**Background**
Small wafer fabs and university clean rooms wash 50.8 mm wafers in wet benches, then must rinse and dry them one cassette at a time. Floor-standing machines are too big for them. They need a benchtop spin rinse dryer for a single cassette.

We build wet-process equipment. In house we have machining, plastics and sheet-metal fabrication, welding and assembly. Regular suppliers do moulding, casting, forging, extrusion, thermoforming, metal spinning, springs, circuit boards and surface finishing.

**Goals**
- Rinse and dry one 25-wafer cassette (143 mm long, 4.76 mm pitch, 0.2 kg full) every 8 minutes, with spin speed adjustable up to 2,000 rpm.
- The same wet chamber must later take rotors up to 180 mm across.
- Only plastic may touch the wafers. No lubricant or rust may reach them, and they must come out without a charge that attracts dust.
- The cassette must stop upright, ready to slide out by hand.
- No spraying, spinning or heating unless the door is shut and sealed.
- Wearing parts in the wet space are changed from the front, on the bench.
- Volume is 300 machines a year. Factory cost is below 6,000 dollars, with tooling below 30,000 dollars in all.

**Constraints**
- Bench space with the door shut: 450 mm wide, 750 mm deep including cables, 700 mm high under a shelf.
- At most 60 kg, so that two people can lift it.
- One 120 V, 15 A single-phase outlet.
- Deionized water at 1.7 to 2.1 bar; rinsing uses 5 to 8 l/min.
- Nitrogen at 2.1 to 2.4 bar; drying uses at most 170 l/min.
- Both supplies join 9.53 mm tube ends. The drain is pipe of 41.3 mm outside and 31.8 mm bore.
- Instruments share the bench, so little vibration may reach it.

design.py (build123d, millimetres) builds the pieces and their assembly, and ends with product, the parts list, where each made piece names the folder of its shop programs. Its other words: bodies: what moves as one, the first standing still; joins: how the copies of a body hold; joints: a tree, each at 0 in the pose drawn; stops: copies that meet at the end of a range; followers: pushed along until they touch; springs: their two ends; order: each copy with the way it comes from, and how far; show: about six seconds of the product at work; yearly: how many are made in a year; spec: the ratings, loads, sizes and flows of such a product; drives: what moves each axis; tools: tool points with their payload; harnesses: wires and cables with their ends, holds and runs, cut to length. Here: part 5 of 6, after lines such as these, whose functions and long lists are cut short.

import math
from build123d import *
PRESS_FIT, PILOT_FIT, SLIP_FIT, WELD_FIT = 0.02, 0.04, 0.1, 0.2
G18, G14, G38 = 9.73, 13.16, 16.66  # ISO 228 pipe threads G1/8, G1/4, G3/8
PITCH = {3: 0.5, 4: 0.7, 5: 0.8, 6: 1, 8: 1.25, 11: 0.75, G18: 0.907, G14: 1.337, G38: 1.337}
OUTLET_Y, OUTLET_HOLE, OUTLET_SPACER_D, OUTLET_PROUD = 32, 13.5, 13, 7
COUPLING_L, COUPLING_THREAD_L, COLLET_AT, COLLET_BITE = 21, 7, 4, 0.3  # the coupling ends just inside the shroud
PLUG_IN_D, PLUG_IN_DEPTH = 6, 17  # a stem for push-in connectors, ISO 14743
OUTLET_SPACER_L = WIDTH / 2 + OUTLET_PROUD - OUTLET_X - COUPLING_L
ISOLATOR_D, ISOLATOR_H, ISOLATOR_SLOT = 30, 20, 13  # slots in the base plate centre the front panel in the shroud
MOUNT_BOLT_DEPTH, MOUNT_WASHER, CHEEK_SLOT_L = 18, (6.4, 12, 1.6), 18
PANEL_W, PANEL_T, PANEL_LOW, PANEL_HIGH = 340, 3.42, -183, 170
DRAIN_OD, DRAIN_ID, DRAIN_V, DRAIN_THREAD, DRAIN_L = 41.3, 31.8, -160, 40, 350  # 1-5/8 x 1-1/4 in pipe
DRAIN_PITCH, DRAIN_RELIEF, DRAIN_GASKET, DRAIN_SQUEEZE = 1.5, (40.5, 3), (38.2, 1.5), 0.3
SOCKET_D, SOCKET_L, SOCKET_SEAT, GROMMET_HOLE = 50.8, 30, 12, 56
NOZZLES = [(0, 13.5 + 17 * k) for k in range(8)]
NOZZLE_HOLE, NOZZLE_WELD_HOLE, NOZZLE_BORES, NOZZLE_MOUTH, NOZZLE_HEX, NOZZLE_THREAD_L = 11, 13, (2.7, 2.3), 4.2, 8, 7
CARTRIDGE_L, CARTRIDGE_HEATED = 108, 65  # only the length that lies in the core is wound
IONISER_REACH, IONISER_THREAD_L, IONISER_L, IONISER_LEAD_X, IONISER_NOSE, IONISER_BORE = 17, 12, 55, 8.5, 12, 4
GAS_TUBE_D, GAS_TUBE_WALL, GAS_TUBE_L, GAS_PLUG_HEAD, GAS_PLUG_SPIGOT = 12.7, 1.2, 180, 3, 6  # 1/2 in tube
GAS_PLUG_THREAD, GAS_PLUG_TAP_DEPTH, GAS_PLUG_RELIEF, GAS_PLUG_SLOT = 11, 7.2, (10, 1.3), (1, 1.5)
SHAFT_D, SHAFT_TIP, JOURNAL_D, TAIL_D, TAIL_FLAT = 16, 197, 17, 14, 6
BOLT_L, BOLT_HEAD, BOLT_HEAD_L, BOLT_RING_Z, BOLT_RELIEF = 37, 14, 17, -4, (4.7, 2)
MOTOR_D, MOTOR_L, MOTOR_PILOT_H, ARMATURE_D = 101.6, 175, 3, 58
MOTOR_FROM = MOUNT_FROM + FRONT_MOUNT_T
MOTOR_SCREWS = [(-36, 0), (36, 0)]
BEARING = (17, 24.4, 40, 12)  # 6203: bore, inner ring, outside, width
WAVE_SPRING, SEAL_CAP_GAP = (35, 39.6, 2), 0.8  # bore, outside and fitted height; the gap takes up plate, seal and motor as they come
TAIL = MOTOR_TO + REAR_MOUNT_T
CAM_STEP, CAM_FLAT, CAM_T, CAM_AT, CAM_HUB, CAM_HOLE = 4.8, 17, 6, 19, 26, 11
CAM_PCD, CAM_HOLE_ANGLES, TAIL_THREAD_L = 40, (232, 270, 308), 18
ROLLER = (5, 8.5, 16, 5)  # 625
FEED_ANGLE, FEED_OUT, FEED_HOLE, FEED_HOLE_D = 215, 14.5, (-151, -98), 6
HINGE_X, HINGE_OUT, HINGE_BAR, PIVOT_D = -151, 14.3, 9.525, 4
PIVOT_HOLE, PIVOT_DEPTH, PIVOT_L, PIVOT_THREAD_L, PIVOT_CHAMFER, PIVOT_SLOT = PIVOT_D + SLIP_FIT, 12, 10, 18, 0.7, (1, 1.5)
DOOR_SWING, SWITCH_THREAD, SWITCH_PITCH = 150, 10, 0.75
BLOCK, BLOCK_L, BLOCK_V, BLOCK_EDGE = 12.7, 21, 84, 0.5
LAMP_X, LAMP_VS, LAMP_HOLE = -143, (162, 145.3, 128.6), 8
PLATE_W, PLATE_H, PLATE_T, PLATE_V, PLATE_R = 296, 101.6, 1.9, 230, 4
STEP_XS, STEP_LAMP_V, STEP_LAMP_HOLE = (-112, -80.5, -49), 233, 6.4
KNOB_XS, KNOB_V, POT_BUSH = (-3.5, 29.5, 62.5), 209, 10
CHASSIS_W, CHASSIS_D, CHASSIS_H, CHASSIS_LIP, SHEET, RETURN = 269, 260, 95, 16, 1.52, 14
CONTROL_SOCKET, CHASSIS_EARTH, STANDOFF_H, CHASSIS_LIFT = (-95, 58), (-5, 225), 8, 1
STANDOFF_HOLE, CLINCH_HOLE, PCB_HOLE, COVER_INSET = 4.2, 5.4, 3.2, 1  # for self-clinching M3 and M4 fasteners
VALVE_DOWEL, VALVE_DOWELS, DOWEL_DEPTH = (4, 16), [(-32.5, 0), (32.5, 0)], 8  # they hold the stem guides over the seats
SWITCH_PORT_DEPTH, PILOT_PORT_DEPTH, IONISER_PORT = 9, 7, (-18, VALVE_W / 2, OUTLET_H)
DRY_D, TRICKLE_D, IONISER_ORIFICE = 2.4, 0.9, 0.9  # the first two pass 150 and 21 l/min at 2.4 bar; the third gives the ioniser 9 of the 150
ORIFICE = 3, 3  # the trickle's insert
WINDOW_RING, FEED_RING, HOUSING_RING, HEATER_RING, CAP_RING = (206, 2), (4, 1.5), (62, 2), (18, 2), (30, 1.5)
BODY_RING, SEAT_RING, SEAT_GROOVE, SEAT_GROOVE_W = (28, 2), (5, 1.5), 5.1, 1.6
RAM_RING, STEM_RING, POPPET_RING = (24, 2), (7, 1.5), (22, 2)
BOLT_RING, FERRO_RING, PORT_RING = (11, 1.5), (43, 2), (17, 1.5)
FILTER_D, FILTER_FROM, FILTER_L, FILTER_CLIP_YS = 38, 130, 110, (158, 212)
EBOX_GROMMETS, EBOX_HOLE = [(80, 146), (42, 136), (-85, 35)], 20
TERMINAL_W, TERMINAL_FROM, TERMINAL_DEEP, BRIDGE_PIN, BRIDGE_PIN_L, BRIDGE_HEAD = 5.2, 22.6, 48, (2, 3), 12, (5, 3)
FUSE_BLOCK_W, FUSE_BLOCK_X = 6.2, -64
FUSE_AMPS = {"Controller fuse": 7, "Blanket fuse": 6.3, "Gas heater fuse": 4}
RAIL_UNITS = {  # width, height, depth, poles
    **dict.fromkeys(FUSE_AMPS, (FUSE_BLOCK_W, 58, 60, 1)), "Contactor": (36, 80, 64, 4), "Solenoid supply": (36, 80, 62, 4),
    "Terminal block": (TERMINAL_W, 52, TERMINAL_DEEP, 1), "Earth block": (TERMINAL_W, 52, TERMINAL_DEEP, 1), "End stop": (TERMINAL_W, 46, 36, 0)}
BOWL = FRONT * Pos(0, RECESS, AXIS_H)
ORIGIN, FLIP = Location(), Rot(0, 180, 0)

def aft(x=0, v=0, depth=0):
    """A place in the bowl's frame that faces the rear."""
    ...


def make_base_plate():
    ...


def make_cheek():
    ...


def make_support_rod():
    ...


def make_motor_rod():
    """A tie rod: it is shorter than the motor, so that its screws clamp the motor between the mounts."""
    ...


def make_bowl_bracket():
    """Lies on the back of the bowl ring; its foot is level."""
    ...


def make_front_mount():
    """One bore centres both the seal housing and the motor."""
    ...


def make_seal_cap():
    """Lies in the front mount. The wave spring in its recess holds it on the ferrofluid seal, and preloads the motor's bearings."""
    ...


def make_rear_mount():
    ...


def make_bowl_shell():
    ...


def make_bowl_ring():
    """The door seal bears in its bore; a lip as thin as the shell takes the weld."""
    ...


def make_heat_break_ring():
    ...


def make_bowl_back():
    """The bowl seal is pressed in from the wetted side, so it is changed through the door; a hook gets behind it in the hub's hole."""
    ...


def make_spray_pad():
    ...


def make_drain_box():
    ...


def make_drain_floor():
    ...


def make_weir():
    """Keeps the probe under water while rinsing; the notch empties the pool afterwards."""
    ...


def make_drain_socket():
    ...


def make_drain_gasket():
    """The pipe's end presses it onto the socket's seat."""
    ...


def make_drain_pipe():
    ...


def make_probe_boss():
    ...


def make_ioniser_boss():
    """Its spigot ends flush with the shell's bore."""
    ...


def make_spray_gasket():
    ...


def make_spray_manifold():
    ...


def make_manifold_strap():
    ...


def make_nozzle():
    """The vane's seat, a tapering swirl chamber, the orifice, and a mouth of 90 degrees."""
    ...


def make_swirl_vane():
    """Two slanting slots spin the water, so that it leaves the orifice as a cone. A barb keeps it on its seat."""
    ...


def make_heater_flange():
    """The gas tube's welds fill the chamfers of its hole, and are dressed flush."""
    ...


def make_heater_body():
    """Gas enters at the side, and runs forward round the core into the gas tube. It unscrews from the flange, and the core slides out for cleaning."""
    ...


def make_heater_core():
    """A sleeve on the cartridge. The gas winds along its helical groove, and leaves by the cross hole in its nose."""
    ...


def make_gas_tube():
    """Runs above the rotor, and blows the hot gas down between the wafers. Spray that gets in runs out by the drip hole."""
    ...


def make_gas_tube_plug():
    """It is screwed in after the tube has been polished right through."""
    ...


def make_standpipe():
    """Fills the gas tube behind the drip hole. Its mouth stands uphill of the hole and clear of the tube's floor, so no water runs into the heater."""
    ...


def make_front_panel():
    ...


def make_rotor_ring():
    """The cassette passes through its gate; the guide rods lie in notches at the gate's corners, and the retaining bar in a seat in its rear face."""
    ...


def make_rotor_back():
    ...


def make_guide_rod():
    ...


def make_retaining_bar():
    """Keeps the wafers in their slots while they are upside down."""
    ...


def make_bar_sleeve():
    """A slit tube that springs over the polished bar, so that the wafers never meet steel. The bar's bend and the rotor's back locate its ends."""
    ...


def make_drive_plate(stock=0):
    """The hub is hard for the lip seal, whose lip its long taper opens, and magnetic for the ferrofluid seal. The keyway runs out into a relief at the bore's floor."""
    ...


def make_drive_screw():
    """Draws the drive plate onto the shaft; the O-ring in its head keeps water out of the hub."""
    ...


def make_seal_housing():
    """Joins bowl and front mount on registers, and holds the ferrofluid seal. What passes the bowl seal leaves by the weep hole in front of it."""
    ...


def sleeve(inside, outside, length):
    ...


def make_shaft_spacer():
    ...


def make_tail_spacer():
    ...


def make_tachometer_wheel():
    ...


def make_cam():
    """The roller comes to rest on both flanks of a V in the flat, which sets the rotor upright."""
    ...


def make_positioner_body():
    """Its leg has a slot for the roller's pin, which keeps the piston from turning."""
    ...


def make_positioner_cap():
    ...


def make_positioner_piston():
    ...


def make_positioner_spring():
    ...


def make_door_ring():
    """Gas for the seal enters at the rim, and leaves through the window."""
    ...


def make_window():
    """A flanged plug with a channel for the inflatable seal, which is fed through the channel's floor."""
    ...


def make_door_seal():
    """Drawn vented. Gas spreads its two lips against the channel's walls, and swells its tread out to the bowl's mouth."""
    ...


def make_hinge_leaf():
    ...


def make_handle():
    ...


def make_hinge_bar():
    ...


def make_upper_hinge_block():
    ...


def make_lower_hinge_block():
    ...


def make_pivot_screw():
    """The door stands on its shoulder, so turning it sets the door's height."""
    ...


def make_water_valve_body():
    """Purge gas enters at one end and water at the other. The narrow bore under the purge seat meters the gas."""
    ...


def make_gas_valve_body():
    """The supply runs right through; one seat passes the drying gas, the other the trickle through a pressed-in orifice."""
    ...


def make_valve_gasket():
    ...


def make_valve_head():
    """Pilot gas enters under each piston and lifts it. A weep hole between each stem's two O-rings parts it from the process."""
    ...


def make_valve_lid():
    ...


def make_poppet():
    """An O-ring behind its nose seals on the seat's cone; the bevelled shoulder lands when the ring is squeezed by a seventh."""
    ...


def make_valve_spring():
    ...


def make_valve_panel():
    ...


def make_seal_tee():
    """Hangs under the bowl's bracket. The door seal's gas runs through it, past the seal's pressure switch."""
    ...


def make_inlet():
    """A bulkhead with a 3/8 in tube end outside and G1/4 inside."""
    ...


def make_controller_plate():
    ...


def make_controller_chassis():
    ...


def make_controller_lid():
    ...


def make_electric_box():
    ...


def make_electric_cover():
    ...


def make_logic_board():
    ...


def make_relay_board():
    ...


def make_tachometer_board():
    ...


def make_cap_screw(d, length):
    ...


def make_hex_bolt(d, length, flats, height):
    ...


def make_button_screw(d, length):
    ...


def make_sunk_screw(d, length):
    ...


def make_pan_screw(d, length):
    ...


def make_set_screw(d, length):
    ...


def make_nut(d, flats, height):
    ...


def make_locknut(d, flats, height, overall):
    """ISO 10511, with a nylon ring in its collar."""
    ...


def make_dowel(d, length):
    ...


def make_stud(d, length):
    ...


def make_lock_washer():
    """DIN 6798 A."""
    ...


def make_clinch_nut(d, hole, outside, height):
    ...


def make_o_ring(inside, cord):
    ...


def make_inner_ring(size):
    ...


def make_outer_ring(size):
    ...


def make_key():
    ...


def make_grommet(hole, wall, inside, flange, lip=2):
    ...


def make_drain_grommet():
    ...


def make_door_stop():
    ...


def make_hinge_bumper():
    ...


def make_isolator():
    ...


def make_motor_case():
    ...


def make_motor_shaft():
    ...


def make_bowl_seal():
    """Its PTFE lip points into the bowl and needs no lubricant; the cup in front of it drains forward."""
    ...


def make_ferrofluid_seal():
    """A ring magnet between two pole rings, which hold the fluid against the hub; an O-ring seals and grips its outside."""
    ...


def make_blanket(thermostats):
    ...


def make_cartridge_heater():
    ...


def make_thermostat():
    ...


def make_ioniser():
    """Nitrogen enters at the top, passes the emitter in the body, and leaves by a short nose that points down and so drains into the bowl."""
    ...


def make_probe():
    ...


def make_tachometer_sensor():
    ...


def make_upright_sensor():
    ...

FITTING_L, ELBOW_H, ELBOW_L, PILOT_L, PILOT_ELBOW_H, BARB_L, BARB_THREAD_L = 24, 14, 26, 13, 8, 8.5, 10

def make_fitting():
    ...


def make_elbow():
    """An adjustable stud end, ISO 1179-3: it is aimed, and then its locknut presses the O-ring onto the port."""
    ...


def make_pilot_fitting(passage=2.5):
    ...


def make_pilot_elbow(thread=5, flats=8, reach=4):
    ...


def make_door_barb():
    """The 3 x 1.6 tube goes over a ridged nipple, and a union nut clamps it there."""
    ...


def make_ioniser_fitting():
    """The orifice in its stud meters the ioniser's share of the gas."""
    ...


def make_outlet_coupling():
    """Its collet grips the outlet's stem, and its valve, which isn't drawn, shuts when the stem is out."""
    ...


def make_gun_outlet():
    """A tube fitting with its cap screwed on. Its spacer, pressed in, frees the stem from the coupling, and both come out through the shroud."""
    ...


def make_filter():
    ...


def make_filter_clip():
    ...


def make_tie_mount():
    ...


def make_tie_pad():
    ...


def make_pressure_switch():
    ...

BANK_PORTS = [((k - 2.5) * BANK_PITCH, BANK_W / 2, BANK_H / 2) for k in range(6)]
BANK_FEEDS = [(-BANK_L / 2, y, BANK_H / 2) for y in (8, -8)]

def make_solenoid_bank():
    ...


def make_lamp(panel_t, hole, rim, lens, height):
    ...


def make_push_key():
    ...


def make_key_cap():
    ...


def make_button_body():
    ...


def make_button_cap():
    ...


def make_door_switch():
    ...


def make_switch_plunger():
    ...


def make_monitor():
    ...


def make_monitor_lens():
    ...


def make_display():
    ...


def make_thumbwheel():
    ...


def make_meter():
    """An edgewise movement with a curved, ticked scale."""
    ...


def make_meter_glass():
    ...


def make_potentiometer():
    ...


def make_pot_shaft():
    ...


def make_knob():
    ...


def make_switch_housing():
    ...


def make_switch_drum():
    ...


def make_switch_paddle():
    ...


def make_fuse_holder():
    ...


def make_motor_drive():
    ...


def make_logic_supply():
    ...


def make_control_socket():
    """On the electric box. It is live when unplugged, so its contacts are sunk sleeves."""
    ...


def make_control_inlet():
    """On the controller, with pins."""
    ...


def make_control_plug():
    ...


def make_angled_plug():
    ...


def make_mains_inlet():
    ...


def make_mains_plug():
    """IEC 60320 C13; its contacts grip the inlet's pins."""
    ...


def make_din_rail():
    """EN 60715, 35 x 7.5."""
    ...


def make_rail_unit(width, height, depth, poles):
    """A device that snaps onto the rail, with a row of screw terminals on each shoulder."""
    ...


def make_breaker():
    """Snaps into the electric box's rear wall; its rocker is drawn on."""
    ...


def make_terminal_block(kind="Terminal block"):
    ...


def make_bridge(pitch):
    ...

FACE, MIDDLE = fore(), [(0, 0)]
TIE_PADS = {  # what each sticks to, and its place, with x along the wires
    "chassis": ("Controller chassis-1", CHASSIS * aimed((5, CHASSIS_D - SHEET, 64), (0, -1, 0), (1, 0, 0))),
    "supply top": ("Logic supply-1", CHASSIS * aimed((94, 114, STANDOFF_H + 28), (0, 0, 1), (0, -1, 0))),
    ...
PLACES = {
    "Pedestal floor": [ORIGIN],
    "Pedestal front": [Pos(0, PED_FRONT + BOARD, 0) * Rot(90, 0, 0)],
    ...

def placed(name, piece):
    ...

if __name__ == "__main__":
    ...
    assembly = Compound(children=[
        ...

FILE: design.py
        *placed("Outlet coupling", make_outlet_coupling()),  # Outlet coupling
        *placed("Outlet spacer", sleeve(PLUG_IN_D + 2 * SLIP_FIT, OUTLET_SPACER_D, OUTLET_SPACER_L)),  # Outlet spacer

        *placed("Gun outlet", make_gun_outlet()),  # Gun outlet
        *placed("Outlet elbow", make_pilot_elbow(G18, 12, 7)),  # Outlet elbow
        *placed("Inlet", make_inlet()),  # Inlet
        *placed("Inlet nut", make_nut(20, 30, 10)),  # Inlet nut
        *placed("Mains inlet", make_mains_inlet()),  # Mains inlet
        *placed("Mains screw", make_pan_screw(3, 8)),  # Mains screw
        *placed("Mains plug", make_mains_plug()),  # Mains plug
        *placed("Drain grommet", make_drain_grommet()),  # Drain grommet
        *placed("Isolator", make_isolator()),  # Isolator
        *placed("Floor screw", make_sunk_screw(8, 16)),  # Floor screw
        *placed("Isolator screw", make_cap_screw(8, 16)),  # Isolator screw
        *placed("Base plate", make_base_plate()),  # Base plate
        *placed("Cheek", make_cheek()),  # Cheek
        *placed("Cheek screw", make_cap_screw(6, 20)),  # Cheek screw
        *placed("Mount washer", sleeve(*MOUNT_WASHER)),  # Mount washer
        *placed("Mount bolt", make_hex_bolt(6, 25, 10, 4)),  # Mount bolt
        *placed("Base screw", make_cap_screw(6, 20)),  # Base screw
        *placed("Support rod", make_support_rod()),  # Support rod
        *placed("Rod foot screw", make_cap_screw(8, 25)),  # Rod foot screw
        *placed("Rod head screw", make_cap_screw(8, 16)),  # Rod head screw
        *placed("Bowl bracket", make_bowl_bracket()),  # Bowl bracket
        *placed("Bracket screw", make_cap_screw(5, 12)),  # Bracket screw
        *placed("Bowl shell", make_bowl_shell()),  # Bowl shell
        *placed("Bowl ring", make_bowl_ring()),  # Bowl ring
        *placed("Bowl back", make_bowl_back()),  # Bowl back
        *placed("Spray pad", make_spray_pad()),  # Spray pad
        *placed("Drain box", make_drain_box()),  # Drain box
        *placed("Drain floor", make_drain_floor()),  # Drain floor
        *placed("Weir", make_weir()),  # Weir
        *placed("Drain socket", make_drain_socket()),  # Drain socket
        *placed("Drain gasket", make_drain_gasket()),  # Drain gasket
        *placed("Drain pipe", make_drain_pipe()),  # Drain pipe
        *placed("Probe boss", make_probe_boss()),  # Probe boss
        *placed("Ioniser boss", make_ioniser_boss()),  # Ioniser boss
        *placed("Resistivity probe", make_probe()),  # Resistivity probe
        *placed("Port O-ring", make_o_ring(*PORT_RING)),  # Port O-ring
        *placed("Spray gasket", make_spray_gasket()),  # Spray gasket
        *placed("Spray manifold", make_spray_manifold()),  # Spray manifold
        *placed("Nozzle", make_nozzle()),  # Nozzle
        *placed("Swirl vane", make_swirl_vane()),  # Swirl vane
        *placed("Manifold strap", make_manifold_strap()),  # Manifold strap
        *placed("Manifold screw", make_cap_screw(4, 30)),  # Manifold screw
        *placed("Heater flange", make_heater_flange()),  # Heater flange
        *placed("Heater body", make_heater_body()),  # Heater body
        *placed("Body O-ring", make_o_ring(*BODY_RING)),  # Body O-ring
        *placed("Body screw", make_sunk_screw(4, 12)),  # Body screw
        *placed("Heater core", make_heater_core()),  # Heater core
        *placed("Standpipe", make_standpipe()),  # Standpipe
        *placed("Gas tube", make_gas_tube()),  # Gas tube
        *placed("Gas tube plug", make_gas_tube_plug()),  # Gas tube plug
        *placed("Heater O-ring", make_o_ring(*HEATER_RING)),  # Heater O-ring
        *placed("Heater screw", make_cap_screw(5, 12)),  # Heater screw
        *placed("Cartridge heater", make_cartridge_heater()),  # Cartridge heater
        *placed("Thermostat", make_thermostat()),  # Thermostat
        *placed("Static eliminator", make_ioniser()),  # Static eliminator
        *placed("Ioniser elbow", make_pilot_elbow()),  # Ioniser elbow
        *placed("Ioniser fitting", make_ioniser_fitting()),  # Ioniser fitting
        *placed("Left blanket", make_blanket(True)),  # Left blanket
        *placed("Right blanket", make_blanket(False)),  # Right blanket
        *placed("Heat break ring", make_heat_break_ring()),  # Heat break ring
        *placed("Front panel", make_front_panel()),  # Front panel
        *placed("Panel screw", make_sunk_screw(4, 16)),  # Panel screw
        *placed("Rotor ring", make_rotor_ring()),  # Rotor ring
        *placed("Rotor back", make_rotor_back()),  # Rotor back
        *placed("Guide rod", make_guide_rod()),  # Guide rod
        *placed("Retaining bar", make_retaining_bar()),  # Retaining bar
        *placed("Bar sleeve", make_bar_sleeve()),  # Bar sleeve
        *placed("Rotor bolt", make_sunk_screw(6, 20)),  # Rotor bolt
        *placed("Drive plate", make_drive_plate()),  # Drive plate
        *placed("Drive screw", make_drive_screw()),  # Drive screw
        *placed("Screw O-ring", make_o_ring(*BOLT_RING)),  # Screw O-ring
        *placed("Drive key", make_key()),  # Drive key
        *placed("Shaft spacer", make_shaft_spacer()),  # Shaft spacer
        *placed("Seal housing", make_seal_housing()),  # Seal housing
        *placed("Housing O-ring", make_o_ring(*HOUSING_RING)),  # Housing O-ring
        *placed("Bowl seal", make_bowl_seal()),  # Bowl seal
        *placed("Ferrofluid seal", make_ferrofluid_seal()),  # Ferrofluid seal
        *placed("Seal O-ring", make_o_ring(*FERRO_RING)),  # Seal O-ring
        *placed("Seal cap", make_seal_cap()),  # Seal cap
        *placed("Wave spring", sleeve(*WAVE_SPRING)),  # Wave spring
        *placed("Housing screw", make_cap_screw(6, 35)),  # Housing screw
        *placed("Front mount", make_front_mount()),  # Front mount
        *placed("Rear mount", make_rear_mount()),  # Rear mount
        *placed("Motor rod", make_motor_rod()),  # Motor rod
        *placed("Front rod screw", make_cap_screw(5, 25)),  # Front rod screw
        *placed("Rear rod screw", make_cap_screw(5, 25)),  # Rear rod screw
        *placed("Motor screw", make_cap_screw(5, 16)),  # Motor screw
        *placed("Motor case", make_motor_case()),  # Motor case
        *placed("Motor shaft", make_motor_shaft()),  # Motor shaft
        *placed("Bearing inner ring", make_inner_ring(BEARING)),  # Bearing inner ring
        *placed("Bearing outer ring", make_outer_ring(BEARING)),  # Bearing outer ring
        *placed("Tail spacer", make_tail_spacer()),  # Tail spacer
        *placed("Tachometer wheel", make_tachometer_wheel()),  # Tachometer wheel
        *placed("Cam", make_cam()),  # Cam
        *placed("Cam set screw", make_set_screw(4, 6)),  # Cam set screw
        *placed("Cam locknut", make_locknut(12, 18, 10.8, 14.4)),  # Cam locknut
        *placed("Tachometer board", make_tachometer_board()),  # Tachometer board
        *placed("Tachometer sensor", make_tachometer_sensor()),  # Tachometer sensor
        *placed("Tachometer screw", make_cap_screw(3, 8)),  # Tachometer screw
        *placed("Upright sensor", make_upright_sensor()),  # Upright sensor
        *placed("Sensor screw", make_cap_screw(3, 10)),  # Sensor screw
        *placed("Positioner body", make_positioner_body()),  # Positioner body
        *placed("Positioner screw", make_cap_screw(5, 40)),  # Positioner screw
        *placed("Positioner cap", make_positioner_cap()),  # Positioner cap
        *placed("Cap O-ring", make_o_ring(*CAP_RING)),  # Cap O-ring
        *placed("Cap screw", make_cap_screw(4, 14)),  # Cap screw
        *placed("Positioner piston", make_positioner_piston()),  # Positioner piston
        *placed("Piston O-ring", make_o_ring(*RAM_RING)),  # Piston O-ring
        *placed("Positioner spring", make_positioner_spring()),  # Positioner spring
        *placed("Roller pin", make_dowel(ROLLER[0], 20)),  # Roller pin
        *placed("Roller inner ring", make_inner_ring(ROLLER)),  # Roller inner ring
        *placed("Roller outer ring", make_outer_ring(ROLLER)),  # Roller outer ring
        *placed("Door ring", make_door_ring()),  # Door ring
        *placed("Window", make_window()),  # Window
        *placed("Window O-ring", make_o_ring(*WINDOW_RING)),  # Window O-ring
        *placed("Feed O-ring", make_o_ring(*FEED_RING)),  # Feed O-ring
        *placed("Door seal", make_door_seal()),  # Door seal
        *placed("Hose grommet", make_grommet(FEED_HOLE_D, PANEL_T, 4.2, 8, 0.8)),  # Hose grommet
        *placed("Door screw", make_cap_screw(5, 14)),  # Door screw
        *placed("Door barb", make_door_barb()),  # Door barb
        *placed("Hinge leaf", make_hinge_leaf()),  # Hinge leaf
        *placed("Hinge bar", make_hinge_bar()),  # Hinge bar
        *placed("Handle", make_handle()),  # Handle
        *placed("Leaf screw", make_button_screw(4, 12)),  # Leaf screw
        *placed("Upper hinge block", make_upper_hinge_block()),  # Upper hinge block
        *placed("Lower hinge block", make_lower_hinge_block()),  # Lower hinge block
        *placed("Block screw", make_cap_screw(5, 10)),  # Block screw
        *placed("Pivot pin", make_dowel(PIVOT_D, 24)),  # Pivot pin
        *placed("Pivot screw", make_pivot_screw()),  # Pivot screw
        *placed("Pivot washer", sleeve(4.3, 9, 0.8)),  # Pivot washer
        *placed("Jam nut", make_nut(6, 10, 3)),  # Jam nut
        *placed("Hinge bumper", make_hinge_bumper()),  # Hinge bumper
        *placed("Door stop", make_door_stop()),  # Door stop
        *placed("Door switch", make_door_switch()),  # Door switch
        *placed("Switch plunger", make_switch_plunger()),  # Switch plunger
        *placed("Heater lamp", make_lamp(PANEL_T, LAMP_HOLE, 10.5, 8.5, 7.5)),  # Heater lamp
        *placed("Power lamp", make_lamp(PANEL_T, LAMP_HOLE, 10.5, 8.5, 7.5)),  # Power lamp
        *placed("Sealed lamp", make_lamp(PANEL_T, LAMP_HOLE, 10.5, 8.5, 7.5)),  # Sealed lamp
        *placed("Start button", make_button_body()),  # Start button
        *placed("Start cap", make_button_cap()),  # Start cap
        *placed("Stop button", make_button_body()),  # Stop button
        *placed("Stop cap", make_button_cap()),  # Stop cap
        *placed("Button nut", make_nut(22, 27, 5)),  # Button nut
        *placed("Resistivity monitor", make_monitor()),  # Resistivity monitor
        *placed("Monitor lens", make_monitor_lens()),  # Monitor lens
        *placed("Valve panel", make_valve_panel()),  # Valve panel
        *placed("Gas valve body", make_gas_valve_body()),  # Gas valve body
        *placed("Water valve body", make_water_valve_body()),  # Water valve body
        *placed("Trickle orifice", sleeve(TRICKLE_D, *ORIFICE)),  # Trickle orifice
        *placed("Valve gasket", make_valve_gasket()),  # Valve gasket
        *placed("Valve head", make_valve_head()),  # Valve head
        *placed("Valve dowel", make_dowel(*VALVE_DOWEL)),  # Valve dowel
        *placed("Valve lid", make_valve_lid()),  # Valve lid
        *placed("Poppet", make_poppet()),  # Poppet
        *placed("Seat O-ring", make_o_ring(*SEAT_RING)),  # Seat O-ring
        *placed("Stem O-ring", make_o_ring(*STEM_RING)),  # Stem O-ring
        *placed("Poppet O-ring", make_o_ring(*POPPET_RING)),  # Poppet O-ring
        *placed("Valve spring", make_valve_spring()),  # Valve spring
        *placed("Valve bolt", make_cap_screw(5, 90)),  # Valve bolt
        *placed("Valve nut", make_locknut(5, 8, 4.7, 6.2)),  # Valve nut
        *placed("Supply switch", make_pressure_switch()),  # Supply switch
        *placed("Heater switch", make_pressure_switch()),  # Heater switch
        *placed("Seal tee", make_seal_tee()),  # Seal tee
        *placed("Tee screw", make_cap_screw(4, 10)),  # Tee screw
        *placed("Seal switch", make_pressure_switch()),  # Seal switch
        *placed("Solenoid bank", make_solenoid_bank()),  # Solenoid bank
        *placed("Bank screw", make_cap_screw(4, 25)),  # Bank screw
        *placed("Bank nut", make_nut(4, 7, 3.2)),  # Bank nut
        *placed("Valve panel screw", make_cap_screw(5, 12)),  # Valve panel screw
        *placed("Gas filter", make_filter()),  # Gas filter
        *placed("Filter clip", make_filter_clip()),  # Filter clip
        *placed("Clip screw", make_pan_screw(4, 12)),  # Clip screw
        *placed("Tie mount", make_tie_mount()),  # Tie mount
        *placed("Tie screw", make_pan_screw(3, 10)),  # Tie screw
        *placed("Tie pad", make_tie_pad()),  # Tie pad
        *placed("Fitting", make_fitting()),  # Fitting
        *placed("Elbow", make_elbow()),  # Elbow
        *placed("Check valve", make_elbow()),  # Check valve
        *placed("Seal fitting", make_pilot_fitting(1.8)),  # Seal fitting
        *placed("Pilot fitting", make_pilot_fitting()),  # Pilot fitting
        *placed("Pilot elbow", make_pilot_elbow()),  # Pilot elbow
        *placed("Controller plate", make_controller_plate()),  # Controller plate
        *placed("Controller screw", make_pan_screw(4, 12)),  # Controller screw
        *placed("Weld stud", make_stud(3, 8)),  # Weld stud
        *placed("Stud nut", make_nut(3, 5.5, 2.4)),  # Stud nut
        *placed("Controller chassis", make_controller_chassis()),  # Controller chassis
        *placed("Chassis nut", make_clinch_nut(3, STANDOFF_HOLE, 6.3, 1.5)),  # Chassis nut
        *placed("Controller lid", make_controller_lid()),  # Controller lid
        *placed("Lid screw", make_button_screw(3, 6)),  # Lid screw
        *placed("Time display", make_display()),  # Time display
        *placed("Step lamp", make_lamp(PLATE_T, STEP_LAMP_HOLE, 8, 6.5, 6)),  # Step lamp
        *placed("Thumbwheel", make_thumbwheel()),  # Thumbwheel
        *placed("Push key", make_push_key()),  # Push key
        *placed("Key cap", make_key_cap()),  # Key cap
        *placed("Speed meter", make_meter()),  # Speed meter
        *placed("Meter glass", make_meter_glass()),  # Meter glass
        *placed("Potentiometer", make_potentiometer()),  # Potentiometer
        *placed("Potentiometer shaft", make_pot_shaft()),  # Potentiometer shaft
        *placed("Potentiometer nut", make_nut(POT_BUSH, 14, 2.3)),  # Potentiometer nut
        *placed("Knob", make_knob()),  # Knob
        *placed("Switch housing", make_switch_housing()),  # Switch housing
        *placed("Switch drum", make_switch_drum()),  # Switch drum
        *placed("Switch paddle", make_switch_paddle()),  # Switch paddle
        *placed("Fuse holder", make_fuse_holder()),  # Fuse holder
        *placed("Fuse nut", make_nut(12.5, 15, 2.5)),  # Fuse nut
        *placed("Controller standoff", sleeve(3, STANDOFF_HOLE, STANDOFF_H)),  # Controller standoff
        *placed("Logic board", make_logic_board()),  # Logic board
        *placed("Motor drive", make_motor_drive()),  # Motor drive
        *placed("Logic supply", make_logic_supply()),  # Logic supply
        *placed("Standoff screw", make_pan_screw(3, 8)),  # Standoff screw
        *placed("Control inlet", make_control_inlet()),  # Control inlet
        *placed("Control socket", make_control_socket()),  # Control socket
        *placed("Socket screw", make_pan_screw(3, 8)),  # Socket screw
        *placed("Control plug", make_control_plug()),  # Control plug
        *placed("Angled plug", make_angled_plug()),  # Angled plug
        *placed("Electric box", make_electric_box()),  # Electric box
        *placed("Box screw", make_cap_screw(5, 10)),  # Box screw
        *placed("Electric cover", make_electric_cover()),  # Electric cover
        *placed("Cover screw", make_pan_screw(3, 6)),  # Cover screw
        *placed("Relay standoff", sleeve(3, STANDOFF_HOLE, STANDOFF_H)),  # Relay standoff
        *placed("Relay board", make_relay_board()),  # Relay board
        *placed("Relay screw", make_pan_screw(3, 8)),  # Relay screw
        *placed("Rail nut", make_clinch_nut(4, CLINCH_HOLE, 7.9, 2)),  # Rail nut
        *placed("Box nut", make_clinch_nut(3, STANDOFF_HOLE, 6.3, 1.5)),  # Box nut
        *placed("DIN rail", make_din_rail()),  # DIN rail
        *placed("Rail screw", make_pan_screw(4, 6)),  # Rail screw
        *placed("Breaker", make_breaker()),  # Breaker
        *placed("Controller fuse", make_terminal_block("Controller fuse")),  # Controller fuse
        *placed("Blanket fuse", make_terminal_block("Blanket fuse")),  # Blanket fuse
        *placed("Gas heater fuse", make_terminal_block("Gas heater fuse")),  # Gas heater fuse
        *placed("Live bridge", make_bridge(FUSE_BLOCK_W)),  # Live bridge
        *placed("Contactor", make_rail_unit(*RAIL_UNITS["Contactor"])),  # Contactor
        *placed("Solenoid supply", make_rail_unit(*RAIL_UNITS["Solenoid supply"])),  # Solenoid supply
        *placed("Terminal block", make_terminal_block()),  # Terminal block
        *placed("Neutral bridge", make_bridge(TERMINAL_W)),  # Neutral bridge
        *placed("Earth block", make_terminal_block()),  # Earth block
        *placed("End stop", make_rail_unit(*RAIL_UNITS["End stop"])),  # End stop
        *placed("Earth stud", make_stud(4, 12)),  # Earth stud
        *placed("Bowl earth stud", make_stud(4, 10)),  # Bowl earth stud
        *placed("Panel earth stud", make_stud(4, 10)),  # Panel earth stud
        *placed("Lock washer", make_lock_washer()),  # Lock washer
        *placed("Earth nut", make_nut(4, 7, 3.2)),  # Earth nut
        *placed("Box grommet", make_grommet(EBOX_HOLE, SHEET, 15, 24)),  # Box grommet
    ])

# ---------------------------------------------------------------- pieces

PP, AL, SHEET_AL, SS304, SS316 = "PP", "aluminium 6061-T6", "aluminium 5052-H32", "stainless steel 304", "stainless steel 316L"
WHITE, NATURAL, BLACK, GREY, RED, PCB = "white plastic", "#ece8dc plastic", "black plastic", "light grey plastic", "#a8101a plastic", "green plastic"
STEEL, BRUSHED, POLISHED, ANODISED, RUBBER = "stainless steel", "brushed stainless steel", "polished stainless steel", "anodised aluminium", "black rubber"
MOTOR = "permanent-magnet DC motor 90 V 373 W 2500 rpm, double shaft"
START, STOP = "momentary push button 22 mm, green, normally open, 24 V", "momentary push button 22 mm, red, normally closed, 24 V"
DOOR_SWITCH, PADDLE_SWITCH, PUSH_KEY = "sprung plunger microswitch 24 V 3 A, 0.6 N", "paddle switch with detents 120 V 15 A", "miniature momentary push button 5 V"
POT, SPEED_METER, MONITOR_UNIT = "potentiometer 10k, 300 degrees", "edgewise panel meter 5 V 1 mA", "resistivity monitor 24 V 3 W"


def thread(is_male, d, start, run, pitch=None):
    return {"male": is_male, "d": d, "pitch": pitch or PITCH[d], "from": list(start), "to": [a + b for a, b in zip(start, run)]}


def male(d, length, pitch=None):
    return thread(True, d, (0, 0, 0), (0, 0, -length), pitch)


def tapped(d, start, run, pitch=None):
    return thread(False, d, start, run, pitch)


def made(material, finish, *threads):
    return {"material": material, "finish": finish} | ({"threads": list(threads)} if threads else {})


def unit(name, grams, finish=BLACK, material="PC", *threads):
    return {"bought": name, "grams": grams} | made(material, finish, *threads)


def standard(name, finish=STEEL):
    return {"bought": name, "finish": finish}


def o_ring(inside, cord):
    return standard(f"ORING {inside}x{cord}", RUBBER) | {"material": "rubber FKM"}


PIECES = {
    "Pedestal floor": made(PP, WHITE),
    "Pedestal front": made(PP, WHITE),
    "Pedestal back": made(PP, WHITE),
    "Pedestal side": made(PP, WHITE),
    "Deck": made(PP, WHITE),
    "Deck insert": standard("INSERT M5x9.5", "brass"),
    "Left rail": made(PP, WHITE),
    "Right rail": made(PP, WHITE),
    "Left side": made(PP, WHITE),
    "Right side": made(PP, WHITE),
    "Shroud top": made(PP, WHITE),
    "Shroud back": made(PP, WHITE),
    "Baffle": made(PP, WHITE),
    "Hatch roof": made(PP, WHITE),
    "Shroud ledge": made(PP, WHITE),
    "Shelf": made(PP, WHITE),
    "Shelf screw": standard("ISO4762 M5x6"),
    "Drawer front": made(PP, WHITE),
    "Drawer side": made(PP, WHITE),
    "Drawer crossbar": made(PP, WHITE),
    "Drawer back": made(PP, WHITE),
    "Catch washer": unit("mudguard washer 4.3 x 25 x 1.5", 5.6, STEEL, SS304),
    "Catch screw": standard("ISO7045 M4x10"),
    "Drawer guide": made(PP, WHITE),
    "Drawer screw": standard("ISO7045 M3x14"),
    "Shroud screw": standard("ISO7045 M5x20"),
    "Outlet block": made(SS316, STEEL),
    "Outlet screw": standard("ISO10642 M4x16"),
    "Outlet coupling": unit("self-sealing push-in coupling G1/8 for 6 mm", 16, "nickel", "brass", male(G18, COUPLING_THREAD_L)),
    "Outlet spacer": unit("nylon spacer 6.2 x 13 x 14", 1.6, WHITE, "PA6"),
    "Gun outlet": unit("capped tube fitting 1/8 in, with a 6 mm plug-in stem", 17, STEEL, SS316),
    "Outlet elbow": unit("swivel push-in elbow G1/8 for 4 mm tube", 9, "nickel", "brass", male(G18, 7)),
    "Inlet": made(SS316, POLISHED),
    "Inlet nut": standard("ISO4035 M20x1.5"),
    "Mains inlet": unit("appliance inlet C14 120 V 15 A", 14),
    "Mains screw": standard("ISO7045 M3x8"),
    "Mains plug": unit("moulded C13 connector of a mains cord, 120 V 15 A", 35, BLACK, "PVC"),
    "Drain grommet": unit("membrane grommet for 41 mm pipe", 14, RUBBER, "rubber EPDM"),
    "Isolator": unit("rubber isolator 30 x 20, M8 inside both ends", 45, RUBBER, "rubber NR", tapped(8, (0, 0, 0), (0, 0, 8.5)),
        tapped(8, (0, 0, ISOLATOR_H), (0, 0, -8.5))),
    "Floor screw": standard("ISO10642 M8x16"),
    "Isolator screw": standard("ISO4762 M8x16"),
    "Base plate": made(AL, ANODISED),
    "Cheek": made(AL, ANODISED),
    "Cheek screw": standard("ISO4762 M6x20"),
    "Mount washer": standard("ISO7089 M6"),
    "Mount bolt": standard("ISO4017 M6x25"),
    "Base screw": standard("ISO4762 M6x20"),
    "Support rod": made(SS304, STEEL),
    "Rod foot screw": standard("ISO4762 M8x25"),
    "Rod head screw": standard("ISO4762 M8x16"),
    "Bowl bracket": made(SS304, STEEL),
    "Bracket screw": standard("ISO4762 M5x12"),
    "Bowl shell": made(SS316, POLISHED),
    "Bowl ring": made(SS316, POLISHED),
    "Bowl back": made(SS316, POLISHED),
    "Spray pad": made(SS316, POLISHED),
    "Drain box": made(SS316, POLISHED),
    "Drain floor": made(SS316, POLISHED),
    "Weir": made(SS316, POLISHED),
    "Drain socket": made(SS316, POLISHED, tapped(DRAIN_THREAD, (0, 0, SOCKET_L), (0, 0, SOCKET_SEAT + DRAIN_RELIEF[1] - SOCKET_L), DRAIN_PITCH)),
    "Drain gasket": made("rubber FKM", RUBBER),
    "Drain pipe": made(PP, WHITE, thread(True, DRAIN_THREAD, (0, 0, 0), (0, 0, SOCKET_L - SOCKET_SEAT + 1), DRAIN_PITCH)),
    "Probe boss": made(SS316, POLISHED),
    "Ioniser boss": made(SS316, POLISHED),
    "Resistivity probe": unit("resistivity probe 0.01/cm, G3/8", 70, NATURAL, "PVDF", male(G38, 12)),
    "Port O-ring": o_ring(*PORT_RING),
    "Spray gasket": made("silicone", "#c8583c rubber"),
    "Spray manifold": made("PVDF", NATURAL, *[tapped(6, (x, y, 0), (0, 0, 8)) for x, y in NOZZLES]),
    "Nozzle": made("PVDF", NATURAL, male(6, NOZZLE_THREAD_L)),
    "Swirl vane": made("PVDF", NATURAL),
    "Manifold strap": made(SS304, STEEL),
    "Manifold screw": standard("ISO4762 M4x30"),
    "Heater flange": made(SS316, POLISHED),
    "Heater body": made(SS316, POLISHED),
    "Body O-ring": o_ring(*BODY_RING),
    "Body screw": standard("ISO10642 M4x12"),
    "Heater core": made(SS316, POLISHED),
    "Standpipe": made("PTFE", WHITE),
    "Gas tube": made(SS316, POLISHED, tapped(GAS_PLUG_THREAD, (0, 0, 0), (0, 0, GAS_PLUG_TAP_DEPTH))),
    "Gas tube plug": made("PVDF", NATURAL, thread(True, GAS_PLUG_THREAD, (0, 0, GAS_PLUG_SPIGOT), (0, 0, GAS_PLUG_RELIEF[1] - GAS_PLUG_SPIGOT))),
    "Heater O-ring": o_ring(*HEATER_RING),
    "Heater screw": standard("ISO4762 M5x12"),
    "Cartridge heater": unit(f"screw-in cartridge heater 120 V 375 W, G3/8, heated over {CARTRIDGE_HEATED} mm from its tip", 85, STEEL, SS316, male(G38, 11)),
    "Thermostat": unit("snap thermostat 75 C with thermal fuse 130 C, 120 V 10 A, M4 stud", 8, BLACK, "bakelite", male(4, 5)),
    "Static eliminator": unit("in-line gas ioniser for 10 l/min, with high-voltage supply 24 V 2 W, G3/8", 105, NATURAL, "PVDF", male(G38, IONISER_THREAD_L),
        tapped(5, (0, 0, IONISER_L), (0, 0, -PILOT_PORT_DEPTH))),
    "Ioniser elbow": unit("swivel push-in elbow PVDF, M5 for 4 mm tube", 2, NATURAL, "PVDF", male(5, 4)),
    "Ioniser fitting": unit(f"push-in restrictor fitting PVDF with a {IONISER_ORIFICE} mm orifice, M5 for 4 mm tube", 1, NATURAL, "PVDF", male(5, 4)),
    "Left blanket": unit("silicone blanket heater 60 V 290 W with thermostat and cut-out for 120 V", 95, "#c8583c rubber", "silicone"),
    "Right blanket": unit("silicone blanket heater 60 V 290 W, insulated for 120 V", 75, "#c8583c rubber", "silicone"),
    "Heat break ring": made("PTFE", WHITE),
    "Front panel": made(SS304, BRUSHED),
    "Panel screw": standard("ISO10642 M4x16"),
    "Rotor ring": made(SS316, POLISHED),
    "Rotor back": made(SS316, POLISHED),
    "Guide rod": made(SS316, POLISHED),
    "Retaining bar": made(SS316, POLISHED),
    "Bar sleeve": made("PTFE", WHITE) | {"flexible": True},
    "Rotor bolt": standard("ISO10642 M6x20") | {"material": SS316},
    "Drive plate": made("stainless steel 17-4PH", POLISHED),
    "Drive screw": made(SS316, POLISHED, thread(True, 6, (0, 0, -BOLT_L), (0, 0, BOLT_L - BOLT_HEAD_L - BOLT_RELIEF[1]))),
    "Screw O-ring": o_ring(*BOLT_RING),
    "Drive key": unit("parallel key DIN 6885 A 5 x 5 x 25", 5, STEEL, SS316),
    "Shaft spacer": made(SS316, STEEL),
    "Seal housing": made(SS316, STEEL),
    "Housing O-ring": o_ring(*HOUSING_RING),
    "Bowl seal": unit("radial shaft seal 30 x 42 x 7 with a dry-running PTFE lip in an FKM-covered case", 9, RUBBER, "rubber FKM"),
    "Ferrofluid seal": unit("ferrofluid exclusion seal 30 x 47 x 12", 85, STEEL, "stainless steel 430"),
    "Seal O-ring": o_ring(*FERRO_RING),
    "Seal cap": made(AL, ANODISED),
    "Wave spring": unit("wave spring washer for bearing 6203, 3.5 free, 90 N at 2", 1, STEEL, "stainless steel 301"),
    "Housing screw": standard("ISO4762 M6x35"),
    "Front mount": made(AL, ANODISED),
    "Rear mount": made(AL, ANODISED),
    "Motor rod": made(SS304, STEEL),
    "Front rod screw": standard("ISO4762 M5x25"),
    "Rear rod screw": standard("ISO4762 M5x25"),
    "Motor screw": standard("ISO4762 M5x16"),
    "Motor case": unit(MOTOR, 5200, "black paint", "steel", *[tapped(5, (x, y, MOTOR_L), (0, 0, -12)) for x, y in MOTOR_SCREWS]),
    "Motor shaft": unit(MOTOR, 2200, "steel", "steel", tapped(6, (0, 0, SHAFT_TIP - MOTOR_FROM), (0, 0, 18)),
        thread(True, 12, (0, 0, TAIL - MOTOR_FROM + CAM_AT + CAM_T / 2 - 2), (0, 0, TAIL_THREAD_L), 1.25)),
    "Bearing inner ring": standard("BEARING 6203"),
    "Bearing outer ring": standard("BEARING 6203"),
    "Tail spacer": made(SS316, STEEL),
    "Tachometer wheel": made(SS304, STEEL),
    "Cam": made("aluminium 7075-T6", "hard anodised aluminium"),
    "Cam set screw": standard("ISO4026 M4x6"),
    "Cam locknut": standard("ISO10511 M12x1.25"),
    "Tachometer board": made("FR4", PCB),
    "Tachometer sensor": unit("slotted optical switch 5 V, for boards", 1),
    "Tachometer screw": standard("ISO4762 M3x8"),
    "Upright sensor": unit("deep slotted optical switch 5 V, with leads", 4),
    "Sensor screw": standard("ISO4762 M3x10"),
    "Positioner body": made(AL, "hard anodised aluminium"),
    "Positioner screw": standard("ISO4762 M5x40"),
    "Positioner cap": made(AL, ANODISED),
    "Cap O-ring": o_ring(*CAP_RING),
    "Cap screw": standard("ISO4762 M4x14"),
    "Positioner piston": made("stainless steel 303", STEEL),

    "Piston O-ring": o_ring(*RAM_RING),
    "Positioner spring": made(SS304, STEEL),  # spring-hard wire, ASTM A313
    "Roller pin": standard("ISO2338 5x20"),
    "Roller inner ring": standard("BEARING 625"),
    "Roller outer ring": standard("BEARING 625"),
    "Door ring": made(PP, WHITE),
    "Window": made("acrylic", "clear"),
    "Window O-ring": o_ring(*WINDOW_RING),
    "Feed O-ring": o_ring(*FEED_RING),
    "Door seal": made("rubber FKM", "#d8d2c4 rubber"),
    "Hose grommet": unit("rubber grommet 6 x 4", 0.1, RUBBER, "rubber"),
    "Door screw": standard("ISO4762 M5x14"),
    "Door barb": unit("hose barb M5 x 10 with union nut, for 3 x 1.6 tube", 3, STEEL, SS316, male(5, BARB_THREAD_L)),
    "Hinge leaf": made(SS304, POLISHED),
    "Hinge bar": made(SS304, POLISHED),
    "Handle": made(SS304, POLISHED),
    "Leaf screw": standard("ISO7380 M4x12"),
    "Upper hinge block": made(SS304, STEEL),
    "Lower hinge block": made(SS304, STEEL, tapped(6, (0, -BLOCK / 2, HINGE_OUT), (0, BLOCK, 0))),
    "Block screw": standard("ISO4762 M5x10"),
    "Pivot pin": standard("ISO2338 4x24"),
    "Pivot screw": made("stainless steel 303", STEEL, male(6, PIVOT_THREAD_L)),
    "Pivot washer": standard("NYLON M4", WHITE),
    "Jam nut": standard("ISO4035 M6"),
    "Hinge bumper": unit("self-adhesive flat bumper 9.5 x 3.6, 90 Shore A", 0.3, RUBBER, "rubber"),
    "Door stop": standard("FOOT 10x3", RUBBER),
    "Door switch": unit(DOOR_SWITCH, 12, BLACK, "PBT-GF30", male(SWITCH_THREAD, PANEL_T, SWITCH_PITCH)),
    "Switch plunger": unit(DOOR_SWITCH, 1, STEEL, SS304),
    "Heater lamp": unit("panel lamp amber 24 V 0.5 W", 3, "#c8641e plastic"),
    "Power lamp": unit("panel lamp red 24 V 0.5 W", 3, RED),
    "Sealed lamp": unit("panel lamp green 24 V 0.5 W", 3, "#1c7a34 plastic"),
    "Start button": unit(START, 22, BLACK, "PA6", male(22, 18, 1)),
    "Start cap": unit(START, 3, "#0c6e4c plastic"),
    "Stop button": unit(STOP, 22, BLACK, "PA6", male(22, 18, 1)),
    "Stop cap": unit(STOP, 3, RED),
    "Button nut": unit("panel nut M22 x 1", 2, BLACK, "PA6", tapped(22, (0, 0, 0), (0, 0, 5), 1)),
    "Resistivity monitor": unit(MONITOR_UNIT, 160),
    "Monitor lens": unit(MONITOR_UNIT, 1, "#3a0610 plastic"),
    "Valve panel": made(SS304, STEEL),
    "Gas valve body": made(SS316, POLISHED),
    "Water valve body": made("PVDF", NATURAL),
    "Trickle orifice": unit(f"press-in orifice insert 3 x 3, {TRICKLE_D} mm", 0.15, STEEL, SS316),
    "Valve gasket": made("rubber FKM", RUBBER),
    "Valve head": made(SS316, POLISHED),
    "Valve dowel": standard("ISO2338 4x16"),
    "Valve lid": made(AL, ANODISED),
    "Poppet": made("PVDF", NATURAL),
    "Seat O-ring": o_ring(*SEAT_RING),
    "Stem O-ring": o_ring(*STEM_RING),
    "Poppet O-ring": o_ring(*POPPET_RING),
    "Valve spring": made(SS304, STEEL),  # spring-hard wire, ASTM A313
    "Valve bolt": standard("ISO4762 M5x90"),
    "Valve nut": standard("ISO7040 M5"),
    "Supply switch": unit("adjustable pressure switch 1.9 bar, 24 V, G1/8", 40, STEEL, SS316, male(G18, 7)),
    "Heater switch": unit("pressure switch 0.1 bar, 120 V 5 A, G1/8", 40, STEEL, SS316, male(G18, 7)),
    "Seal tee": made(AL, ANODISED),
    "Tee screw": standard("ISO4762 M4x10"),
    "Seal switch": unit("adjustable pressure switch 1.8 bar, 24 V 2 A, G1/8", 40, STEEL, SS316, male(G18, 7)),
    "Solenoid bank": unit("manifold of six 3/2 pilot solenoid valves 24 V 1.5 W each, with two commons", 330, "dark grey plastic", "aluminium",
        *[tapped(5, port, (0, -6, 0)) for port in BANK_PORTS], *[tapped(5, port, (6, 0, 0)) for port in BANK_FEEDS]),
    "Bank screw": standard("ISO4762 M4x25"),
    "Bank nut": standard("ISO4032 M4"),
    "Valve panel screw": standard("ISO4762 M5x12"),
    "Gas filter": unit("in-line gas filter 0.05 micron, G1/4", 140, NATURAL, "PFA", tapped(G14, (0, 0, 0), (0, 0, 11)), tapped(G14, (0, 0, FILTER_L), (0, 0, -11))),
    "Filter clip": unit("pipe clip 38 mm", 5, WHITE, PP),
    "Clip screw": standard("ISO7045 M4x12"),
    "Tie mount": unit("screw-down cable tie mount 10 x 17", 0.4, WHITE, "PA6"),
    "Tie screw": standard("ISO7045 M3x10"),
    "Tie pad": unit("self-adhesive cable tie mount 13 x 13", 0.4, WHITE, "PA6"),
    "Fitting": unit("flare fitting PFA, 3/8 in tube, G1/4 with sealing lip", 10, NATURAL, "PFA", male(G14, 9)),
    "Elbow": unit("adjustable flare elbow PFA, 3/8 in tube, G1/4 with O-ring and locknut", 16, NATURAL, "PFA", male(G14, 9)),
    "Check valve": unit("adjustable elbow check valve PFA, 3/8 in tube, G1/4 with O-ring and locknut", 18, NATURAL, "PFA", male(G14, 9)),
    "Seal fitting": unit("push-in fitting M5 for 3 mm tube", 3, "nickel", "brass", male(5, 4)),
    "Pilot fitting": unit("push-in fitting M5 for 4 mm tube", 3, "nickel", "brass", male(5, 4)),
    "Pilot elbow": unit("swivel push-in elbow M5 for 4 mm tube", 5, "nickel", "brass", male(5, 4)),
    "Controller plate": made(SS304, BRUSHED),
    "Controller screw": standard("ISO7045 M4x12"),
    "Weld stud": unit("weld stud ISO 13918 M3 x 8", 0.5, STEEL, SS304, thread(True, 3, (0, 0, 0.5), (0, 0, 7.5))),
    "Stud nut": standard("ISO4032 M3"),
    "Controller chassis": made(SHEET_AL, "aluminium"),
    "Chassis nut": standard("CLINCH M3"),
    "Controller lid": made(SHEET_AL, "aluminium"),
    "Lid screw": standard("ISO7380 M3x6"),
    "Time display": unit("three-digit LED display module 5 V 0.8 W", 30),
    "Step lamp": unit("panel LED red 5 V 0.1 W", 1.5, RED),
    "Thumbwheel": unit("three-digit BCD pushwheel switch 5 V, with four isolating diodes on each digit", 18),
    "Push key": unit(PUSH_KEY, 2),
    "Key cap": unit(PUSH_KEY, 0.2),
    "Speed meter": unit(SPEED_METER, 32, "#cfc08a plastic"),
    "Meter glass": unit(SPEED_METER, 3, "clear", "acrylic"),
    "Potentiometer": unit(POT, 16, "zinc steel", "steel", thread(True, POT_BUSH, (0, 0, -PLATE_T), (0, 0, PLATE_T + 5), 0.75)),
    "Potentiometer shaft": unit(POT, 4, "zinc steel", "steel"),
    "Potentiometer nut": unit("panel nut M10 x 0.75", 1.5, "nickel", "brass", tapped(POT_BUSH, (0, 0, 0), (0, 0, 2.3), 0.75)),
    "Knob": unit("fluted skirted knob 21 mm for a 1/4 in flatted shaft", 4),
    "Switch housing": unit(PADDLE_SWITCH, 12),
    "Switch drum": unit(PADDLE_SWITCH, 2, WHITE),
    "Switch paddle": unit(PADDLE_SWITCH, 1),
    "Fuse holder": unit("panel fuse holder with 6.3 x 32 fuse, 120 V", 12, BLACK, "bakelite", male(12.5, 10, 1)),
    "Fuse nut": unit("panel nut 12.5 x 1", 1.5, "nickel", "brass", tapped(12.5, (0, 0, 0), (0, 0, 2.5), 1)),
    "Controller standoff": standard("STANDOFF M3x8"),
    "Logic board": made("FR4", PCB),
    "Motor drive": unit("DC motor drive 120 V in, 90 V 5 A out, with isolated speed input and dynamic brake", 340, "aluminium", "aluminium"),
    "Logic supply": unit("enclosed power supply 120 V to 5 V 10 W", 130, "aluminium", "aluminium"),
    "Standoff screw": standard("ISO7045 M3x8"),
    "Control inlet": unit("28-way circular flange receptacle, male", 30, BLACK, "PA6-GF30", thread(True, 30, (0, 0, 5), (0, 0, 12), 1.5)),
    "Control socket": unit("28-way circular flange receptacle, female", 30, BLACK, "PA6-GF30", thread(True, 30, (0, 0, 5), (0, 0, 12), 1.5)),
    "Socket screw": standard("ISO7045 M3x8"),
    "Control plug": unit("28-way circular plug, female, with cable clamp", 55, BLACK, "PA6-GF30", tapped(30, (0, 0, 7), (0, 0, 10), 1.5)),
    "Angled plug": unit("28-way circular plug, male, with right-angle cable clamp", 70, BLACK, "PA6-GF30", tapped(30, (0, 0, 7), (0, 0, 10), 1.5)),
    "Electric box": made(SHEET_AL, "aluminium"),
    "Box screw": standard("ISO4762 M5x10"),
    "Electric cover": made(SHEET_AL, "aluminium"),
    "Cover screw": standard("ISO7045 M3x6"),
    "Relay standoff": standard("STANDOFF M3x8"),
    "Relay board": made("FR4", PCB),
    "Relay screw": standard("ISO7045 M3x8"),
    "Rail nut": standard("CLINCH M4"),
    "Box nut": standard("CLINCH M3"),
    "DIN rail": unit("top-hat rail EN 60715 35 x 7.5", 60, "zinc steel", "steel"),
    "Rail screw": standard("ISO7045 M4x6"),
    "Breaker": unit("snap-in rocker circuit breaker and isolator 120 V 15 A", 25),
    **{name: unit(f"fuse terminal block with a slow 5 x 20 fuse, 120 V {amps} A", 14, BLACK, "PA6 V0") for name, amps in FUSE_AMPS.items()},
    "Live bridge": unit("insulated plug-in bridge for three fuse blocks, 32 A", 2, RED, "copper"),
    "Contactor": unit("three-pole contactor 25 A, coil 24 V 3 W", 220, GREY),  # L1, L2, L3 and A1 on top; T1, T2, T3 and A2 under them
    "Solenoid supply": unit("rail power supply 120 V to 24 V 36 W", 130, "dark grey plastic"),
    "Terminal block": unit("feed-through terminal block 2.5 mm2, 24 A", 8, GREY, "PA6 V0"),
    "Neutral bridge": unit("plug-in bridge for three terminal blocks, 24 A", 2, RED, "copper"),
    "Earth block": unit("earth terminal block 2.5 mm2, bonded to the rail by its foot", 10, "#86b22c plastic", "PA6 V0"),
    "End stop": unit("snap-on end stop for a top-hat rail", 4, GREY, "PA6"),
    "Earth stud": standard("STUD M4x12"),
    "Bowl earth stud": unit("weld stud ISO 13918 M4 x 10", 1, STEEL, SS316, thread(True, 4, (0, 0, 0.5), (0, 0, 9.5))),
    "Panel earth stud": unit("weld stud ISO 13918 M4 x 10", 1, STEEL, SS316, thread(True, 4, (0, 0, 0.5), (0, 0, 9.5))),
    "Lock washer": unit("toothed lock washer DIN 6798 A 4.3", 0.1, STEEL, SS304),
    "Earth nut": standard("ISO4032 M4"),
    "Box grommet": unit("rubber grommet 20 x 15", 2, RUBBER, "rubber"),
}

# ---------------------------------------------------------------- joins and order


def each(*names):
    """The copies of these pieces; a copy's own name stands for itself."""
    return [copy for name in names for copy in ([f"{name}-{k + 1}" for k in range(len(PLACES[name]))] if name in PLACES else [name])]


def place_of(copy):
    name, _, number = copy.rpartition("-")
    return PLACES[name][int(number) - 1]


def point(place, x=0, y=0, z=0):
    return [round(c, 4) for c in (place * Pos(x, y, z)).position]


def axis(place, x=0, y=0, z=1):
    return [round(c, 7) for c in (place * Pos(x, y, z)).position - place.position]


def joined(how, base, *names):
    return [[copy, base, how] for copy in each(*names)]


def paired(how, first, second):
    return [[a, b, how] for a, b in zip(each(first), each(second))]


def put(*names, way=None, travel=60, **more):
    """Steps that bring copies in, along their own axes unless a way is given."""
    by_way = {}
    for copy in each(*names):
        by_way.setdefault(tuple(way or axis(place_of(copy))), []).append(copy)
    return [{"put": copies, "from": list(w), "travel": travel} | more for w, copies in by_way.items()]


def stretched(*names):
    return [{"put": [copy], "in_place": "opened"} for copy in each(*names)]


def from_inside(name, middle):
    """Nuts that pass through the open top of a box to its middle, and from there to their holes."""
    steps = []
    for copy in each(name):
        lifted = place_of(copy) * Pos(0, 0, 6)
        moves = lifted.position - place_of(copy).position, middle.position - lifted.position, axis(middle, z=120)
        steps.append({"put": [copy], "path": [list(move) for move in moves]})
    return steps


def pads(*hosts):
    return [pad for pad, (host, _) in zip(each("Tie pad"), TIE_PADS.values()) if host in each(*hosts)]


def pads_on(host, travel=8):
    return put(*pads(host), travel=travel)


def earth_nut(k):
    return put(f"Lock washer-{k}", travel=20) + put(f"Earth nut-{k}", travel=20)


def group(name, first, *steps):
    """What is built aside, beginning with one piece or with the parts of one bought unit."""
    return [{"group": name, "steps": [{"put": each(*first.split(", "))}, *[step for some in steps for step in some]]}]


OUT, IN, UP, DOWN = axis(FACE), axis(aft()), axis(BOWL), axis(BOWL * FLIP)
ABOVE, BELOW, LEFT, RIGHT, AHEAD, BEHIND = [0, 0, 1], [0, 0, -1], [-1, 0, 0], [1, 0, 0], [0, -1, 0], [0, 1, 0]

# Not listed: threadlocker on the dry screws of the floating frame, drive and hinge blocks, and PTFE tape on the threads of
# door barb and pressure switches; the other fittings' own seals aren't drawn
JOINS = [
    # Hot-gas welds in polypropylene
    *joined("weld", "Pedestal floor-1", "Pedestal front", "Pedestal back", "Pedestal side"),
    *joined("weld", "Pedestal front-1", "Pedestal side"),
    *joined("weld", "Pedestal back-1", "Pedestal side"),
    *joined("weld", "Deck-1", "Pedestal front", "Pedestal back", "Pedestal side", "Left rail", "Right rail"),
    *joined("weld", "Left side-1", "Shroud top", "Shroud back", "Shelf", "Drawer guide-1", "Shroud ledge-1"),
    *joined("weld", "Right side-1", "Shroud top", "Shroud back", "Shelf", "Drawer guide-2", "Shroud ledge-2"),
    *joined("weld", "Shroud back-1", "Shroud top", "Shelf", "Baffle", "Hatch roof"),
    *joined("weld", "Hatch roof-1", "Baffle"),
    *joined("weld", "Drawer front-1", "Drawer side"),
    *joined("weld", "Drawer crossbar-1", "Drawer side"),
    *joined("weld", "Drawer back-1", "Drawer side"),
    # TIG welds and stud welds. The bowl is welded from inside as well, at ring and back and round the drain's mouth, the ioniser's boss and
    # each nozzle's hole, and dressed flush before it is polished, so that no lap is open to the rinse. The gas tube is fused to both faces of its
    # flange, and polished with a wire cathode through its two open ends
    *joined("weld", "Bowl shell-1", "Bowl ring", "Bowl back", "Spray pad", "Ioniser boss", "Drain box"),
    *joined("weld", "Drain box-1", "Weir", "Drain floor", "Drain socket", "Probe boss"),
    *joined("weld", "Rotor ring-1", "Guide rod", "Retaining bar"),
    *joined("weld", "Rotor back-1", "Guide rod", "Retaining bar"),
    *paired("weld", "Gas tube", "Heater flange"),
    *paired("weld", "Hinge bar", "Hinge leaf"),
    *joined("weld", "Controller plate-1", "Weld stud"),
    *paired("weld", "Bowl earth stud", "Bowl back"),
    *paired("weld", "Panel earth stud", "Valve panel"),
    # Bonded and soldered
    *joined("glue", "Bowl shell-1", "Left blanket", "Right blanket"),
    *joined("glue", "Front panel-1", "Hinge bumper", "Door stop"),
    *[[pad, host, "glue"] for pad, (host, _) in zip(each("Tie pad"), TIE_PADS.values())],
    *paired("glue", "Meter glass", "Speed meter"),
    *paired("solder", "Tachometer sensor", "Tachometer board"),
    # Pressed; the fasteners in sheet are self-clinching
    *paired("press", "Swirl vane", "Nozzle"),
    *paired("press", "Trickle orifice", "Gas valve body"),
    *paired("press", "Bowl seal", "Bowl back"),
    *joined("press", "Motor shaft-1", "Bearing inner ring"),
    *joined("press", "Roller pin-1", "Positioner piston", "Roller inner ring"),
    *paired("press", "Pivot pin", "Upper hinge block"),
